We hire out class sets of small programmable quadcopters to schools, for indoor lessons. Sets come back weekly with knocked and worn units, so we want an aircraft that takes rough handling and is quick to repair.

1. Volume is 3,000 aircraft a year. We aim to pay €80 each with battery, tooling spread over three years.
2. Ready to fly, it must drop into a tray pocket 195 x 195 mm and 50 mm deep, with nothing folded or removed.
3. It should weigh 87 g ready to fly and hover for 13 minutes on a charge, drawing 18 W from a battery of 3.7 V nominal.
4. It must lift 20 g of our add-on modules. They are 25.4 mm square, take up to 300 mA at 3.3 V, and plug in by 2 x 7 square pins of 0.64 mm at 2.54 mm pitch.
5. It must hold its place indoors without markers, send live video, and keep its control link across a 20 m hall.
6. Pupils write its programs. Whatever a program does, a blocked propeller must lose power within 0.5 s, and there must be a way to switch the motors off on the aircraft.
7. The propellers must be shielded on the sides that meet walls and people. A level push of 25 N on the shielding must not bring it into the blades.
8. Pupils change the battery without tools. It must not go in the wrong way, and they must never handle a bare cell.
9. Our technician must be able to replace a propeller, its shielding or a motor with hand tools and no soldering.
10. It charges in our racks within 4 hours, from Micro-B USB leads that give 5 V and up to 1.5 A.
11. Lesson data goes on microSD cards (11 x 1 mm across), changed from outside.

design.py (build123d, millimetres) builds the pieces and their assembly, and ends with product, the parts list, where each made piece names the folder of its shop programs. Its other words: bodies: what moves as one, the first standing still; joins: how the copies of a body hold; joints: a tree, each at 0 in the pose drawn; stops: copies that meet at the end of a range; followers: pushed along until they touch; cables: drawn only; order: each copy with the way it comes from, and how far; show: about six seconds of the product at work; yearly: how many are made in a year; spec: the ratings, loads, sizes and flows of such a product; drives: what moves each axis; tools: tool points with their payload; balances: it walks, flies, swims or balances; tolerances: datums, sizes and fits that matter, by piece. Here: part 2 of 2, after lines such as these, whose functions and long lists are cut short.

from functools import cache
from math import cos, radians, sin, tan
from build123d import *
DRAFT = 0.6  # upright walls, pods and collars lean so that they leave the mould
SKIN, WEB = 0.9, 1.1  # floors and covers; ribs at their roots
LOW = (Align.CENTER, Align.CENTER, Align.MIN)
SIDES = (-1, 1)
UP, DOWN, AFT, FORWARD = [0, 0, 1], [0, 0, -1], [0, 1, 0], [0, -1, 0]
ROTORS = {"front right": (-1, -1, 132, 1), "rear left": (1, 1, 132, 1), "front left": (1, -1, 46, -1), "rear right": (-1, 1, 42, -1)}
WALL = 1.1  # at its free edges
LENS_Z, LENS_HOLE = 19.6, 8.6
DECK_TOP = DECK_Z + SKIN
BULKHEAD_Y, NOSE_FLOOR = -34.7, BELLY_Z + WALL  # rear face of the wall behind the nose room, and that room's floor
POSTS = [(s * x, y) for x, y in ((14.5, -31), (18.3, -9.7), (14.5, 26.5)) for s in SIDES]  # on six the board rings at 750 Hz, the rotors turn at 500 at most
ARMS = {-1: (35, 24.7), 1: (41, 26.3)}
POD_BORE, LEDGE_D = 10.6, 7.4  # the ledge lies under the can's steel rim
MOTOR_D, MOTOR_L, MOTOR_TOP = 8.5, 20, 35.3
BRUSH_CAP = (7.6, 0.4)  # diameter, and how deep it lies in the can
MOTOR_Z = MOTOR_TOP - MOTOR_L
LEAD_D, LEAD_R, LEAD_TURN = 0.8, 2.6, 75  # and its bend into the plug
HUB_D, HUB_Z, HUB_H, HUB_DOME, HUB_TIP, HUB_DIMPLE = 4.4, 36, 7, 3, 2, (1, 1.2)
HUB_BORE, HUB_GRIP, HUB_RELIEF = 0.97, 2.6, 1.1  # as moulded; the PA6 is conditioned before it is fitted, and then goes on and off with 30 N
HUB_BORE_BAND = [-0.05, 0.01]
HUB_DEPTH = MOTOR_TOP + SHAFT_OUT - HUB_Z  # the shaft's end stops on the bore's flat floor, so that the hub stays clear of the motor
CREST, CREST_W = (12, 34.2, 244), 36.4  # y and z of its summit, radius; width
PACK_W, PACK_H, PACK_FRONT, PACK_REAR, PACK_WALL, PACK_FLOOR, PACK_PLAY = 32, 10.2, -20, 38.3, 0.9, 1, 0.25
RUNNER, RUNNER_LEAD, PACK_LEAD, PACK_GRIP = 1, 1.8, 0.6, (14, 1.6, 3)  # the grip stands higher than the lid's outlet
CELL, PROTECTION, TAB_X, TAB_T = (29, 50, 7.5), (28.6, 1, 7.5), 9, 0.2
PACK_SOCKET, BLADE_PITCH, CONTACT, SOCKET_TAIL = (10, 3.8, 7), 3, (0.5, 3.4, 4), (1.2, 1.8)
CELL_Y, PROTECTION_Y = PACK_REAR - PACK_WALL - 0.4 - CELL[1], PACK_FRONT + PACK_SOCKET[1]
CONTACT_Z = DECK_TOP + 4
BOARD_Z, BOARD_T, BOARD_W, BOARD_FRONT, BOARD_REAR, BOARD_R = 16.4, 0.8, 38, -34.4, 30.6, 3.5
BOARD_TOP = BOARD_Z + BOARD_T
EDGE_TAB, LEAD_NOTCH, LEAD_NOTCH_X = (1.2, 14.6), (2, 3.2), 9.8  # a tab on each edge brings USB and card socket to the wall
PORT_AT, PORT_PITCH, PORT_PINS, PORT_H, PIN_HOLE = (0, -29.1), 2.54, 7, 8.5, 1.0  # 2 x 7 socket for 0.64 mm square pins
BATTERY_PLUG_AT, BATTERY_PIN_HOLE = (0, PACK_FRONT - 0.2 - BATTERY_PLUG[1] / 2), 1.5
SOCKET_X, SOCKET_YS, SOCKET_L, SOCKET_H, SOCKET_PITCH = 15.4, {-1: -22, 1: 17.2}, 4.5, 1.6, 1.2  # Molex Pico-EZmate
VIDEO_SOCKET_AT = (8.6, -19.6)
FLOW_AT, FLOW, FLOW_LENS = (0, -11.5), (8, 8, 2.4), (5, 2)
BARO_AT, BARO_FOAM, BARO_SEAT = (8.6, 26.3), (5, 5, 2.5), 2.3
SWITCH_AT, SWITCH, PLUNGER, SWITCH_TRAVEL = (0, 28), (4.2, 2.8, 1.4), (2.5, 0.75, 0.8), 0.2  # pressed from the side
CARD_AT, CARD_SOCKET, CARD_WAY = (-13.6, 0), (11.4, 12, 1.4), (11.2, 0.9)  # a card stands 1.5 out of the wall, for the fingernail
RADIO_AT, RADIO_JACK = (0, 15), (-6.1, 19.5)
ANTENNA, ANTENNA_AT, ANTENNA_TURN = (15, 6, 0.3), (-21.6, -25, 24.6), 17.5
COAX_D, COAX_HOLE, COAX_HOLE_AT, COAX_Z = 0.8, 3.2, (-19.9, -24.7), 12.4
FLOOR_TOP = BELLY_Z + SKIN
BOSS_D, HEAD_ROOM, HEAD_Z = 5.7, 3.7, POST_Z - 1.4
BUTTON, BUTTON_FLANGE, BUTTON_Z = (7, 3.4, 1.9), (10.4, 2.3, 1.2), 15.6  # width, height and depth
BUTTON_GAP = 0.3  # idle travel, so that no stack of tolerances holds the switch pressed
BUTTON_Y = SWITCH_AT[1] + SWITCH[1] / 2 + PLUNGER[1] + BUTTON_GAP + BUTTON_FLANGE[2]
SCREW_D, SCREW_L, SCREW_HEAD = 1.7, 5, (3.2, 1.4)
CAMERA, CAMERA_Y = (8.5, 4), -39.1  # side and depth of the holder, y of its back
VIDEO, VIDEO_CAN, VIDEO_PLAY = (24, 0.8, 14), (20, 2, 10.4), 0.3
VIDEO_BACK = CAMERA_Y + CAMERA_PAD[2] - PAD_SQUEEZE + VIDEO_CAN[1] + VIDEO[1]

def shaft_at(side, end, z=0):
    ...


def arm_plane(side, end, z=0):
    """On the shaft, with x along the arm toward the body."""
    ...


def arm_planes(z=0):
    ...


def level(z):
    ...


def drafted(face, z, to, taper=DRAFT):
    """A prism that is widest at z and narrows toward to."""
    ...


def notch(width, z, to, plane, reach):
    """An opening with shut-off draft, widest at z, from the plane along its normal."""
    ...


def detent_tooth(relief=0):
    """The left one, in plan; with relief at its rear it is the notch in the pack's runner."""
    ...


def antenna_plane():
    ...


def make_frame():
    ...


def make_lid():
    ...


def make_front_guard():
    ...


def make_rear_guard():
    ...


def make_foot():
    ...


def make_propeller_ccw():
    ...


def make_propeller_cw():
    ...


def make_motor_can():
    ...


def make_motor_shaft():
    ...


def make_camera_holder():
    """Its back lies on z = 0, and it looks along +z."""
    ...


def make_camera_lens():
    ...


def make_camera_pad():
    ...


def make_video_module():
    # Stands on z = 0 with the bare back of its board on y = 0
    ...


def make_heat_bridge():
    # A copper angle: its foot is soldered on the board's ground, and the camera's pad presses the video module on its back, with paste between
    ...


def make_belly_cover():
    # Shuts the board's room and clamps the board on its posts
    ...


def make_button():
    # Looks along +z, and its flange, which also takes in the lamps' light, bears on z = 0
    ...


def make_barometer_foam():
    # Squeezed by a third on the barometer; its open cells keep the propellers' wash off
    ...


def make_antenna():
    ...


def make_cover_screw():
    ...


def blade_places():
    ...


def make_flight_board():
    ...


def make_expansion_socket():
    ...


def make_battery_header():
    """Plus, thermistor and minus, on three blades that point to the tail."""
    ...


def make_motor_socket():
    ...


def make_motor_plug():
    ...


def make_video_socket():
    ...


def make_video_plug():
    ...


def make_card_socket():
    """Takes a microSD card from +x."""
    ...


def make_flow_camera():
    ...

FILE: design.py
def make_switch_base():
    """Its plunger stands out toward +y."""
    with BuildPart() as base:
        Box(*SWITCH, align=LOW)
        with Locations((0, SWITCH[1] / 2, SWITCH[2] / 2)):
            Box(PLUNGER[0] + 0.1, SWITCH[1] / 2 + SWITCH_TRAVEL, PLUNGER[2] + 0.1, align=(Align.CENTER, Align.MAX, Align.CENTER), mode=Mode.SUBTRACT)
    return base.part


def make_switch_plunger():
    with BuildPart() as plunger:
        with Locations((0, 0, SWITCH[2] / 2)):
            Box(PLUNGER[0], SWITCH[1] / 2 + PLUNGER[1], PLUNGER[2], align=(Align.CENTER, Align.MIN, Align.CENTER))
    return plunger.part


def pack_plan(inset=0):
    with BuildSketch() as plan:
        with Locations((0, (PACK_FRONT + PACK_REAR) / 2)):
            RectangleRounded(PACK_W - 2 * inset, PACK_REAR - PACK_FRONT - 2 * inset, 1.5 - inset)
    return plan.face()


def socket_notch(reach=2):
    return notch(PACK_SOCKET[0] + 1.2, PACK_FLOOR, PACK_FLOOR + PACK_SOCKET[2] + 0.1, Plane.XZ.offset(-PACK_FRONT - PACK_WALL - 0.4), reach)


@cache
def make_battery_case():
    # The hood, without any opening over the pouch; the pack's underside is z = 0
    roof = PACK_H - PACK_WALL
    with BuildPart() as case:
        add(drafted(pack_plan(), PACK_FLOOR, PACK_H))
        chamfer(case.edges().group_by(Axis.Z)[-1], PACK_LEAD)
        add(drafted(pack_plan(PACK_WALL), PACK_FLOOR, roof), mode=Mode.SUBTRACT)
        fillet(case.faces().filter_by(Plane.XY).sort_by(Axis.Z)[1].edges(), 0.4)
        add(socket_notch(), mode=Mode.SUBTRACT)
        # two pairs of ribs hold the protection board's ends, and take the blades' push and pull
        with BuildSketch(level(roof + 0.1)):
            with Locations(*[(s * (PROTECTION[0] / 2 - 0.1), PROTECTION_Y + PROTECTION[1] / 2) for s in SIDES]):
                with GridLocations(0, PROTECTION[1] + WEB + 0.1, 1, 2):
                    Rectangle(2.6, WEB)
        extrude(amount=PACK_FLOOR - roof - 0.1, taper=DRAFT)
        # a ridge for the thumbnail, which also stops the pack at the lid's opening if its tail goes in first
        with BuildSketch(level(PACK_H)):
            with Locations((0, PACK_REAR - PACK_LEAD - 0.2)):
                Rectangle(*PACK_GRIP[:2], align=(Align.CENTER, Align.MAX))
        extrude(amount=PACK_GRIP[2], taper=DRAFT)
    return case.part


@cache
def make_battery_cover():
    # The plate under the cell: its edges run under the rails' lips, and two strips place the hood
    with BuildPart() as cover:
        with BuildSketch() as plan:
            x = PACK_W / 2 + RUNNER
            Polygon((0, PACK_FRONT), (x - RUNNER, PACK_FRONT), (x, PACK_FRONT + RUNNER_LEAD), (x, PACK_REAR - RUNNER_LEAD), (x - RUNNER, PACK_REAR), (0, PACK_REAR), align=None)
            add(detent_tooth(PACK_PLAY), mode=Mode.SUBTRACT)
            mirror(about=Plane.YZ)
        extrude(amount=PACK_FLOOR, dir=(0, 0, 1))
        with Locations(*[(s * (PACK_W / 2 - 1.5 * PACK_WALL - 0.1), CELL_Y - 0.8, PACK_FLOOR) for s in SIDES]):
            Box(PACK_WALL, CELL[1] + 0.5, 0.5, align=(Align.CENTER, Align.MIN, Align.MIN))
    return cover.part


def make_battery_cell():
    """The bare pouch; its tabs are at the end that is y = 0."""
    with BuildPart() as cell:
        Box(*CELL, align=(Align.CENTER, Align.MIN, Align.MIN))
        fillet(cell.edges().filter_by(Axis.Y), 2.2)
    return cell.part


def tail_places(y):
    """Of the socket's three contacts, over the pack's plate."""
    return [(x, y, CONTACT_Z - DECK_TOP - PACK_FLOOR) for x, _ in blade_places()]


def make_protection_board():
    """Stands across the cell's end. The socket is soldered into it before the cell's tabs are welded on and folded."""
    with BuildPart() as board:
        Box(*PROTECTION, align=(Align.CENTER, Align.MIN, Align.MIN))
        with Locations(*tail_places(0)):
            Cylinder(BATTERY_PIN_HOLE / 2, 2 * PROTECTION[1], rotation=(90, 0, 0), mode=Mode.SUBTRACT)
        with Locations((0, PROTECTION[1], PROTECTION[2] - 1.7)):
            Box(12, 1, 2.6, align=(Align.CENTER, Align.MIN, Align.CENTER))  # protection chip and its switches
    return board.part


def make_battery_socket():
    with BuildPart() as socket:
        Box(*PACK_SOCKET, align=(Align.CENTER, Align.MIN, Align.MIN))
        with Locations(*tail_places(0)):
            Box(CONTACT[0], CONTACT[1], CONTACT[2] + 0.8, align=(Align.CENTER, Align.MIN, Align.CENTER), mode=Mode.SUBTRACT)
        with Locations(*tail_places(PACK_SOCKET[1])):
            Cylinder(SOCKET_TAIL[0] / 2, SOCKET_TAIL[1], rotation=(-90, 0, 0), align=LOW)
    return socket.part


def under_board(at, turn=0):
    """A place on the side of the board that faces the belly."""
    return Location((*at, BOARD_Z), turn) * Rot(0, 180, 0)


def socket_place(side, end):
    return under_board((side * SOCKET_X, SOCKET_YS[end]), 90 + 90 * end)


def motor_lead(side, end, strand, colour):
    """From the brush cap, round inside the pod, along the arm's groove and through the wall to its plug."""
    arm, z = arm_plane(side, end), MOTOR_Z - LEAD_D - 0.04 + strand * (LEAD_D / 2 + 0.01)
    along = list(arm.x_dir)
    on_arm = lambda *p: list(arm.from_local_coords(p))
    plug = [side * SOCKET_X + end * strand * SOCKET_PITCH / 2, SOCKET_YS[end] + end * (SOCKET_L / 2 + 0.3), BOARD_Z - 0.95]
    turn = radians(LEAD_TURN)
    bend = [plug[0] + side * LEAD_R * (1 - cos(turn)), plug[1] + end * LEAD_R * sin(turn), plug[2] - 0.3]
    return {"d": LEAD_D, "finish": f"{colour} plastic", "through": [
        ["frame", on_arm(-LEAD_R, strand * SOCKET_PITCH, MOTOR_Z + BRUSH_CAP[1]), DOWN],
        ["frame", on_arm(0, strand * LEAD_D, MOTOR_Z + BRUSH_CAP[1] - LEAD_R), along],
        ["frame", on_arm(POD_BORE / 2, 0, z), along],
        ["frame", on_arm(ARMS[end][1] + WALL, 0, z), along],
        ["frame", bend, [-side * sin(turn), -end * cos(turn), 0.2]],
        ["frame", plug, [0, -end, 0]]]}


def cell_tab(side):
    """Out of the pouch's seam, and folded down onto its pad on the protection board."""
    x, z = side * TAB_X, DECK_TOP + PACK_FLOOR + CELL[2] / 2
    return {"d": TAB_T, "finish": "nickel", "through": [
        ["frame", [x, CELL_Y, z], FORWARD],
        ["frame", [x, PROTECTION_Y + PROTECTION[1] + TAB_T / 2, z - 2.5], DOWN]]}


if __name__ == "__main__":
    can, shaft, foot, screw = make_motor_can(), make_motor_shaft(), make_foot(), make_cover_screw()
    socket, plug = make_motor_socket(), make_motor_plug()
    camera, pack = Location((0, CAMERA_Y, LENS_Z), (90, 0, 0)), Location((0, 0, DECK_TOP))
    assembly = Compound(children=[
        Location() * make_frame(),  # Frame-1
        Location() * make_lid(),  # Lid-1
        Location() * make_belly_cover(),  # Belly cover-1
        *[arm_plane(s, -1).location * Rot(0, 0, 180) * make_front_guard() for s in SIDES],  # Front guard
        *[arm_plane(s, 1).location * Rot(0, 0, 180) * make_rear_guard() for s in SIDES],  # Rear guard
        *[p.location * foot for p in arm_planes()],  # Foot
        *[p.location * can for p in arm_planes(MOTOR_TOP)],  # Motor can
        *[p.location * shaft for p in arm_planes(MOTOR_TOP)],  # Motor shaft
        *[Location(shaft_at(s, e, HUB_Z), a) * make_propeller_ccw() for s, e, a, hand in ROTORS.values() if hand > 0],  # Propeller CCW
        *[Location(shaft_at(s, e, HUB_Z), a) * make_propeller_cw() for s, e, a, hand in ROTORS.values() if hand < 0],  # Propeller CW
        camera * make_camera_holder(),  # Camera holder-1
        camera * make_camera_lens(),  # Camera lens-1
        camera * Rot(180, 0, 0) * make_camera_pad(),  # Camera pad-1
        Location((0, VIDEO_BACK, NOSE_FLOOR)) * make_video_module(),  # Video module-1
        Location((0, 0, BOARD_TOP), (0, 180, 0)) * make_flight_board(),  # Flight board-1
        Location((0, VIDEO_BACK, BOARD_TOP)) * make_heat_bridge(),  # Heat bridge-1
        Location((*PORT_AT, BOARD_TOP)) * make_expansion_socket(),  # Expansion socket-1
        Location((*BATTERY_PLUG_AT, BOARD_TOP)) * make_battery_header(),  # Battery header-1
        *[socket_place(s, e) * socket for s, e, *_ in ROTORS.values()],  # Motor socket
        *[socket_place(s, e) * plug for s, e, *_ in ROTORS.values()],  # Motor plug
        under_board(VIDEO_SOCKET_AT) * make_video_socket(),  # Video socket-1
        under_board(VIDEO_SOCKET_AT) * make_video_plug(),  # Video plug-1
        under_board(CARD_AT) * make_card_socket(),  # Card socket-1
        under_board(FLOW_AT) * make_flow_camera(),  # Flow camera-1
        under_board(SWITCH_AT) * make_switch_base(),  # Switch base-1
        under_board(SWITCH_AT) * make_switch_plunger(),  # Switch plunger-1
        Location((0, BUTTON_Y, BUTTON_Z), (-90, 0, 0)) * make_button(),  # Button-1
        Location((*BARO_AT, FLOOR_TOP + BARO_SEAT)) * make_barometer_foam(),  # Barometer foam-1
        antenna_plane().location * make_antenna(),  # Antenna-1
        *[Location((*p, HEAD_Z), (180, 0, 0)) * screw for p in POSTS],  # Cover screw
        pack * make_battery_case(),  # Battery case-1
        pack * make_battery_cover(),  # Battery cover-1
        pack * Pos(0, CELL_Y, PACK_FLOOR) * make_battery_cell(),  # Battery cell-1
        pack * Pos(0, PROTECTION_Y, PACK_FLOOR) * make_protection_board(),  # Protection board-1
        pack * Pos(0, PACK_FRONT, PACK_FLOOR) * make_battery_socket(),  # Battery socket-1
    ])


ORANGE, BLACK = "#ff9a1e plastic", "black plastic"
MOTOR = "coreless motor 8.5 x 20, shaft 1, 3.7 V, 46000 rpm"  # two of each hand, told by their leads; the turning winding is weighed with the can
NOSE_CAMERA = "camera module 720p with lens and flex, 8.5 x 8.5"
TACT_SWITCH = "tactile switch C&K KMS233G, side push, surface mount, 3 N"
MOTOR_PAIR, VIDEO_PAIR = (f"wire-to-board connector Molex Pico-EZmate, {n} poles, 3 A" for n in (2, 4))
four = lambda name: [f"{name}-{k}" for k in range(1, 5)]
SCREWS = [f"Cover screw-{k}" for k in range(1, len(POSTS) + 1)]
PROPELLERS = ["Propeller CCW-1", "Propeller CCW-2", "Propeller CW-1", "Propeller CW-2"]
GUARDS = ["Front guard-1", "Front guard-2", "Rear guard-1", "Rear guard-2"]
BOARD_PARTS = [*four("Motor socket"), "Video socket-1", "Card socket-1", "Flow camera-1"]

product = {
    "name": "EDU.ARD Mini V2 programmable educational quadcopter",
    "yearly": 3000,
    "pieces": {
        "Frame": {"folder": "frame", "material": "PC-ABS", "finish": BLACK},
        "Lid": {"folder": "lid", "material": "ABS", "finish": ORANGE},
        "Belly cover": {"folder": "belly_cover", "material": "PC-ABS", "finish": BLACK},
        "Front guard": {"folder": "front_guard", "material": "ABS", "finish": ORANGE},
        "Rear guard": {"folder": "rear_guard", "material": "ABS", "finish": ORANGE},
        "Foot": {"folder": "foot", "material": "TPE", "finish": "black rubber"},
        "Propeller CCW": {"folder": "propeller_ccw", "material": "PA6", "finish": BLACK},
        "Propeller CW": {"folder": "propeller_cw", "material": "PA6", "finish": BLACK},
        "Button": {"folder": "button", "material": "PC", "finish": "clear"},
        "Heat bridge": {"folder": "heat_bridge", "material": "copper", "finish": "tin"},
        "Camera pad": {"folder": "camera_pad", "material": "foam", "finish": "dark grey foam"},
        "Barometer foam": {"folder": "barometer_foam", "material": "foam", "finish": "dark grey foam"},
        "Battery case": {"folder": "battery_case", "material": "ABS V0", "finish": BLACK},
        "Battery cover": {"folder": "battery_cover", "material": "ABS V0", "finish": BLACK},
        "Flight board": {"folder": "flight_board", "material": "FR4", "finish": "green plastic"},
        "Motor can": {"bought": MOTOR, "material": "steel, nickel plated", "finish": "nickel", "grams": 5.0},
        "Motor shaft": {"bought": MOTOR, "material": "stainless steel", "finish": "steel", "grams": 0.14},
        "Camera holder": {"bought": NOSE_CAMERA, "material": "PC", "finish": BLACK, "grams": 0.35},
        "Camera lens": {"bought": NOSE_CAMERA, "material": "glass", "finish": "#505256 plastic", "grams": 0.25},
        "Video module": {"bought": "Wi-Fi video module 2.4 GHz, 720p, 3.3 V 1 W, 24 x 14", "material": "FR4", "finish": "green plastic", "grams": 1.4},
        "Flow camera": {"bought": "optical-flow sensor module PMW3901 with lens, SPI, 3.3 V", "material": "PC", "finish": BLACK, "grams": 0.3},
        "Antenna": {"bought": "film antenna 2.4 GHz, 15 x 6, self-adhesive, with coaxial lead", "material": "polyimide", "finish": BLACK, "grams": 0.1},
        "Expansion socket": {"bought": "pin header, female 2x7, 2.54 mm pitch, 8.5 mm high", "material": "PBT-GF30", "finish": BLACK, "grams": 0.6},
        "Battery header": {"bought": "blade battery connector, header, 3 poles, 3 mm pitch, 12 A", "material": "PA6", "finish": BLACK, "grams": 0.6},
        "Battery socket": {"bought": "blade battery connector, socket, 3 poles, 3 mm pitch, 12 A", "material": "PA6", "finish": BLACK, "grams": 0.4},
        "Battery cell": {"bought": "lithium polymer pouch cell 752950, 3.7 V, 1.1 Ah, 15 C", "material": "cell in aluminium foil", "finish": "aluminium", "grams": 20.3},
        "Protection board": {"bought": "protection circuit board 1S, 15 A, with 10k thermistor", "material": "FR4", "finish": "green plastic", "grams": 0.7},
        "Motor socket": {"bought": MOTOR_PAIR, "material": "PA6", "finish": BLACK, "grams": 0.03},
        "Motor plug": {"bought": MOTOR_PAIR, "material": "PA6", "finish": "white plastic", "grams": 0.02},
        "Video socket": {"bought": VIDEO_PAIR, "material": "PA6", "finish": BLACK, "grams": 0.05},
        "Video plug": {"bought": VIDEO_PAIR, "material": "PA6", "finish": "white plastic", "grams": 0.03},
        "Card socket": {"bought": "microSD card connector Molex 104031-0811, push-pull", "material": "stainless steel", "finish": "steel", "grams": 0.3},
        "Switch base": {"bought": TACT_SWITCH, "material": "PA6", "finish": "steel", "grams": 0.05},
        "Switch plunger": {"bought": TACT_SWITCH, "material": "PA6", "finish": BLACK, "grams": 0.01},
        "Cover screw": {"bought": f"TAPPING {SCREW_D}x{SCREW_L}"},
    },
    "bodies": {
        "frame": ["Frame-1"],
        **{f"{name} rotor": [shaft, prop] for name, shaft, prop in zip(ROTORS, four("Motor shaft"), PROPELLERS)},
        "button": ["Button-1"],
        "plunger": ["Switch plunger-1"],
    },
    "joins": [
        *[[copy, "Frame-1", "press"] for copy in four("Motor can") + four("Foot") + GUARDS],  # the guards' pips click in as well
        *[[prop, shaft, "press"] for prop, shaft in zip(PROPELLERS, four("Motor shaft"))],
        *[[copy, "Flight board-1", "solder"] for copy in (*BOARD_PARTS, "Switch base-1", "Expansion socket-1", "Battery header-1", "Heat bridge-1")],
        ["Battery socket-1", "Protection board-1", "solder"],
        ["Lid-1", "Frame-1", "snap"],
        ["Camera lens-1", "Camera holder-1", "glue"],  # screwed to focus and locked by its maker
        # These four are self-adhesive or taped
        ["Barometer foam-1", "Belly cover-1", "glue"],
        ["Antenna-1", "Frame-1", "glue"],
        ["Camera pad-1", "Camera holder-1", "glue"],
        ["Battery cell-1", "Battery cover-1", "glue"],
        ["Battery cover-1", "Battery case-1", "glue"],
        ["Battery cover-1", "Frame-1", "snap"],
    ],
    "joints": [
        *[{"name": name, "type": "hinge", "on": "frame", "moves": f"{name} rotor", "at": shaft_at(s, e, MOTOR_TOP), "axis": [0, 0, hand]} for name, (s, e, _, hand) in ROTORS.items()],
        {"name": "power button", "type": "slide", "on": "frame", "moves": "button", "at": [0, BUTTON_Y, BUTTON_Z], "axis": FORWARD, "range": [0, BUTTON_GAP + SWITCH_TRAVEL]},
        {"name": "switch", "type": "slide", "on": "frame", "moves": "plunger", "at": [*SWITCH_AT, BOARD_Z - SWITCH[2] / 2], "axis": FORWARD, "range": [0, SWITCH_TRAVEL]},
    ],
    "followers": [{"joint": "switch", "between": ["Switch plunger-1", "Button-1"], "toward": -1}],  # its dome returns plunger and button
    "stops": [
        {"joint": "power button", "at": 0, "between": ["Button-1", "Frame-1"]},
        {"joint": "power button", "at": BUTTON_GAP + SWITCH_TRAVEL, "between": ["Button-1", "Switch plunger-1"]},
        {"joint": "switch", "at": SWITCH_TRAVEL, "between": ["Switch plunger-1", "Switch base-1"]},
    ],
    # Direct drive, 0.75 mN m per A, 0.55 ohm; the motor gives 1.75 mN m at 29500 rpm on 3.7 V. Hover: 20200 rpm, 1.2 mN m, 1.8 A; with the payload 1.45 mN m, 2.1 A.
    # Full throttle at 3.7 V: the propeller holds it to 26500 rpm, with 42 g of thrust from each rotor; 34 g at 3.2 V.
    "drives": [{"joint": name, "by": [can, shaft], "rated": 0.0012, "peak": 0.00175, "speed": 29500 * 6} for name, can, shaft in zip(ROTORS, four("Motor can"), four("Motor shaft"))],
    "tools": [{"on": "Lid-1", "at": [0, 0, CREST[1] - CREST[0] ** 2 / (2 * CREST[2])], "payload_kg": 0.02}],  # modules ride on an adapter lid, which takes this one's place
    "balances": True,
    # VBAT: the cell, 3.7 V, 6 A in hover and 12.3 A at full throttle, by its protection board and the three blades (plus, thermistor, minus) to the flight board.
    #   Motors: one low-side MOSFET, flyback diode and shunt each, 2.9 A at full throttle, by two leads and a keyed plug. No brakes or encoders.
    #   A motor that draws over 1.2 A per volt of its average voltage for 0.1 s, as a blocked one does at any throttle, trips the power latch within 0.2 s, whatever the program does.
    # VBUS: 5 V from the USB socket. The charger takes 0.45 A, works between 0 and 50 C by the pack's thermistor, and lights the red lamp. A divider tells the controller of VBUS.
    # VSYS: from USB if it is there and else from the cell, 0.7 A: the power latch, and a step-up converter that holds 3.6 V for both regulators when the cell sags.
    # +3V3: regulator, 0.2 A: controller, gates, comparators, card, inertial sensor, barometer, rangefinder, flow camera and green lamp, all on the board.
    # VAUX: 3.3 V from a second regulator, which limits the current and which the controller turns on.
    #   Video module: 0.3 A and a serial line by the four-core lead; the nose camera hangs on its flex.
    #   Expansion socket: 0.3 A; its supply pins are the same either way round, and its signals pass resistors.
    # The button works the power latch, not the controller: a press turns +3V3 off, and the pull-downs then hold all four gates off.
    "cables": [
        *[motor_lead(s, e, strand, colour) for s, e, _, hand in ROTORS.values() for strand, colour in zip(SIDES, ("red", "blue") if hand < 0 else ("white", "black"))],
        *[cell_tab(side) for side in SIDES],
        {"d": 0.15, "finish": "amber plastic", "through": [  # the camera's flex, with its supply
            ["frame", [0, CAMERA_Y - 0.3, LENS_Z + CAMERA[0] / 2], UP],
            ["frame", [0, VIDEO_BACK - VIDEO[1] - VIDEO_CAN[1], NOSE_FLOOR + VIDEO[2] + 1.2], AFT],
            ["frame", [0, VIDEO_BACK - VIDEO[1] - 0.5, NOSE_FLOOR + VIDEO[2] - 0.6], DOWN]]},
        {"d": 1.1, "finish": BLACK, "through": [
            ["frame", [LEAD_NOTCH_X, VIDEO_BACK, HEAD_Z], AFT],
            ["frame", [LEAD_NOTCH_X, PORT_AT[1], HEAD_Z], AFT],
            ["frame", [VIDEO_SOCKET_AT[0], VIDEO_SOCKET_AT[1] - SOCKET_L / 2 - 0.3, BOARD_Z - 0.95], AFT]]},
        {"d": COAX_D, "finish": "grey plastic", "through": [  # the antenna's lead
            ["frame", list(antenna_plane().from_local_coords((0, 0, ANTENNA[2] + COAX_D / 2))), DOWN],
            ["frame", [COAX_HOLE_AT[0] - 0.9, COAX_HOLE_AT[1], BOARD_Z], DOWN],
            ["frame", [-18, -21, COAX_Z], [1, 1, 0]],
            ["frame", [-11, 0, COAX_Z], AFT],
            ["frame", [*RADIO_JACK, BOARD_Z - 2.9], [1, 1, 0]]]},
    ],
    "order": [
        {"put": ["Frame-1"]},
        {"put": four("Motor can") + four("Motor shaft"), "from": UP, "travel": 25},
        {"put": four("Foot"), "from": DOWN, "travel": 10},
        {"put": ["Camera holder-1", "Camera lens-1"], "path": [[0, 3, 0], [0, 0, 20]]},
        {"put": ["Camera pad-1"], "from": UP, "travel": 20},
        {"put": ["Antenna-1"], "path": [[3, 1, 0], [0, 0, 15]]},
        {"group": "board", "steps": [
            {"put": ["Flight board-1"]},
            {"put": BOARD_PARTS, "from": DOWN, "travel": 10},
            {"put": ["Switch base-1", "Switch plunger-1"], "from": DOWN, "travel": 10},
            {"put": ["Heat bridge-1", "Expansion socket-1", "Battery header-1"], "from": UP, "travel": 10}]},
        {"put": ["@board"], "from": DOWN, "travel": 25},
        {"put": ["Video module-1"], "from": UP, "travel": 25},
        {"put": [*four("Motor plug"), "Video plug-1"], "from": DOWN, "travel": 12},
        {"put": ["Button-1"], "from": DOWN, "travel": 12},
        {"group": "belly", "steps": [
            {"put": ["Belly cover-1"]},
            {"put": ["Barometer foam-1"], "from": UP, "travel": 10}]},
        {"put": ["@belly"], "from": DOWN, "travel": 15},
        {"put": SCREWS, "from": DOWN, "travel": 15},
        {"put": ["Lid-1"], "from": UP, "travel": 20},
        {"put": GUARDS, "from": UP, "travel": 25},
        {"put": PROPELLERS, "from": UP, "travel": 12},
        {"group": "pack", "steps": [
            {"put": ["Battery cover-1"]},
            {"group": "protection", "steps": [
                {"put": ["Protection board-1"]},
                {"put": ["Battery socket-1"], "from": FORWARD, "travel": 8}]},
            {"put": ["Battery cell-1"], "from": UP, "travel": 10},
            {"put": ["@protection"], "from": UP, "travel": 10},
            {"put": ["Battery case-1"], "from": UP, "travel": 15}]},
        {"put": ["@pack"], "from": AFT, "travel": 65},
    ],
    "show": [
        {"move": {"power button": BUTTON_GAP + SWITCH_TRAVEL}, "seconds": 0.4},
        {"move": {"power button": 0}, "light": True, "seconds": 0.4},
        {"move": {name: 720 for name in ROTORS}, "seconds": 1.5},
        {"move": {name: 3600 for name in ROTORS}, "seconds": 2.2, "steady": True},
        {"move": {name: 5040 + 720 * hand for name, (*_, hand) in ROTORS.items()}, "seconds": 1.5, "steady": True},
    ],
    # The hubs' bores are gauged: the widest still grips its shaft when the PA6 is damp and warm.
    "tolerances": {name: {"features": [{"at": [0, 0, HUB_DEPTH - HUB_GRIP / 2], "size": HUB_BORE_BAND}]} for name in ("Propeller CCW", "Propeller CW")},
    "spec": {"grams": 87, "volts": 3.7, "watts": 18, "run_hours": 13 / 60},
}
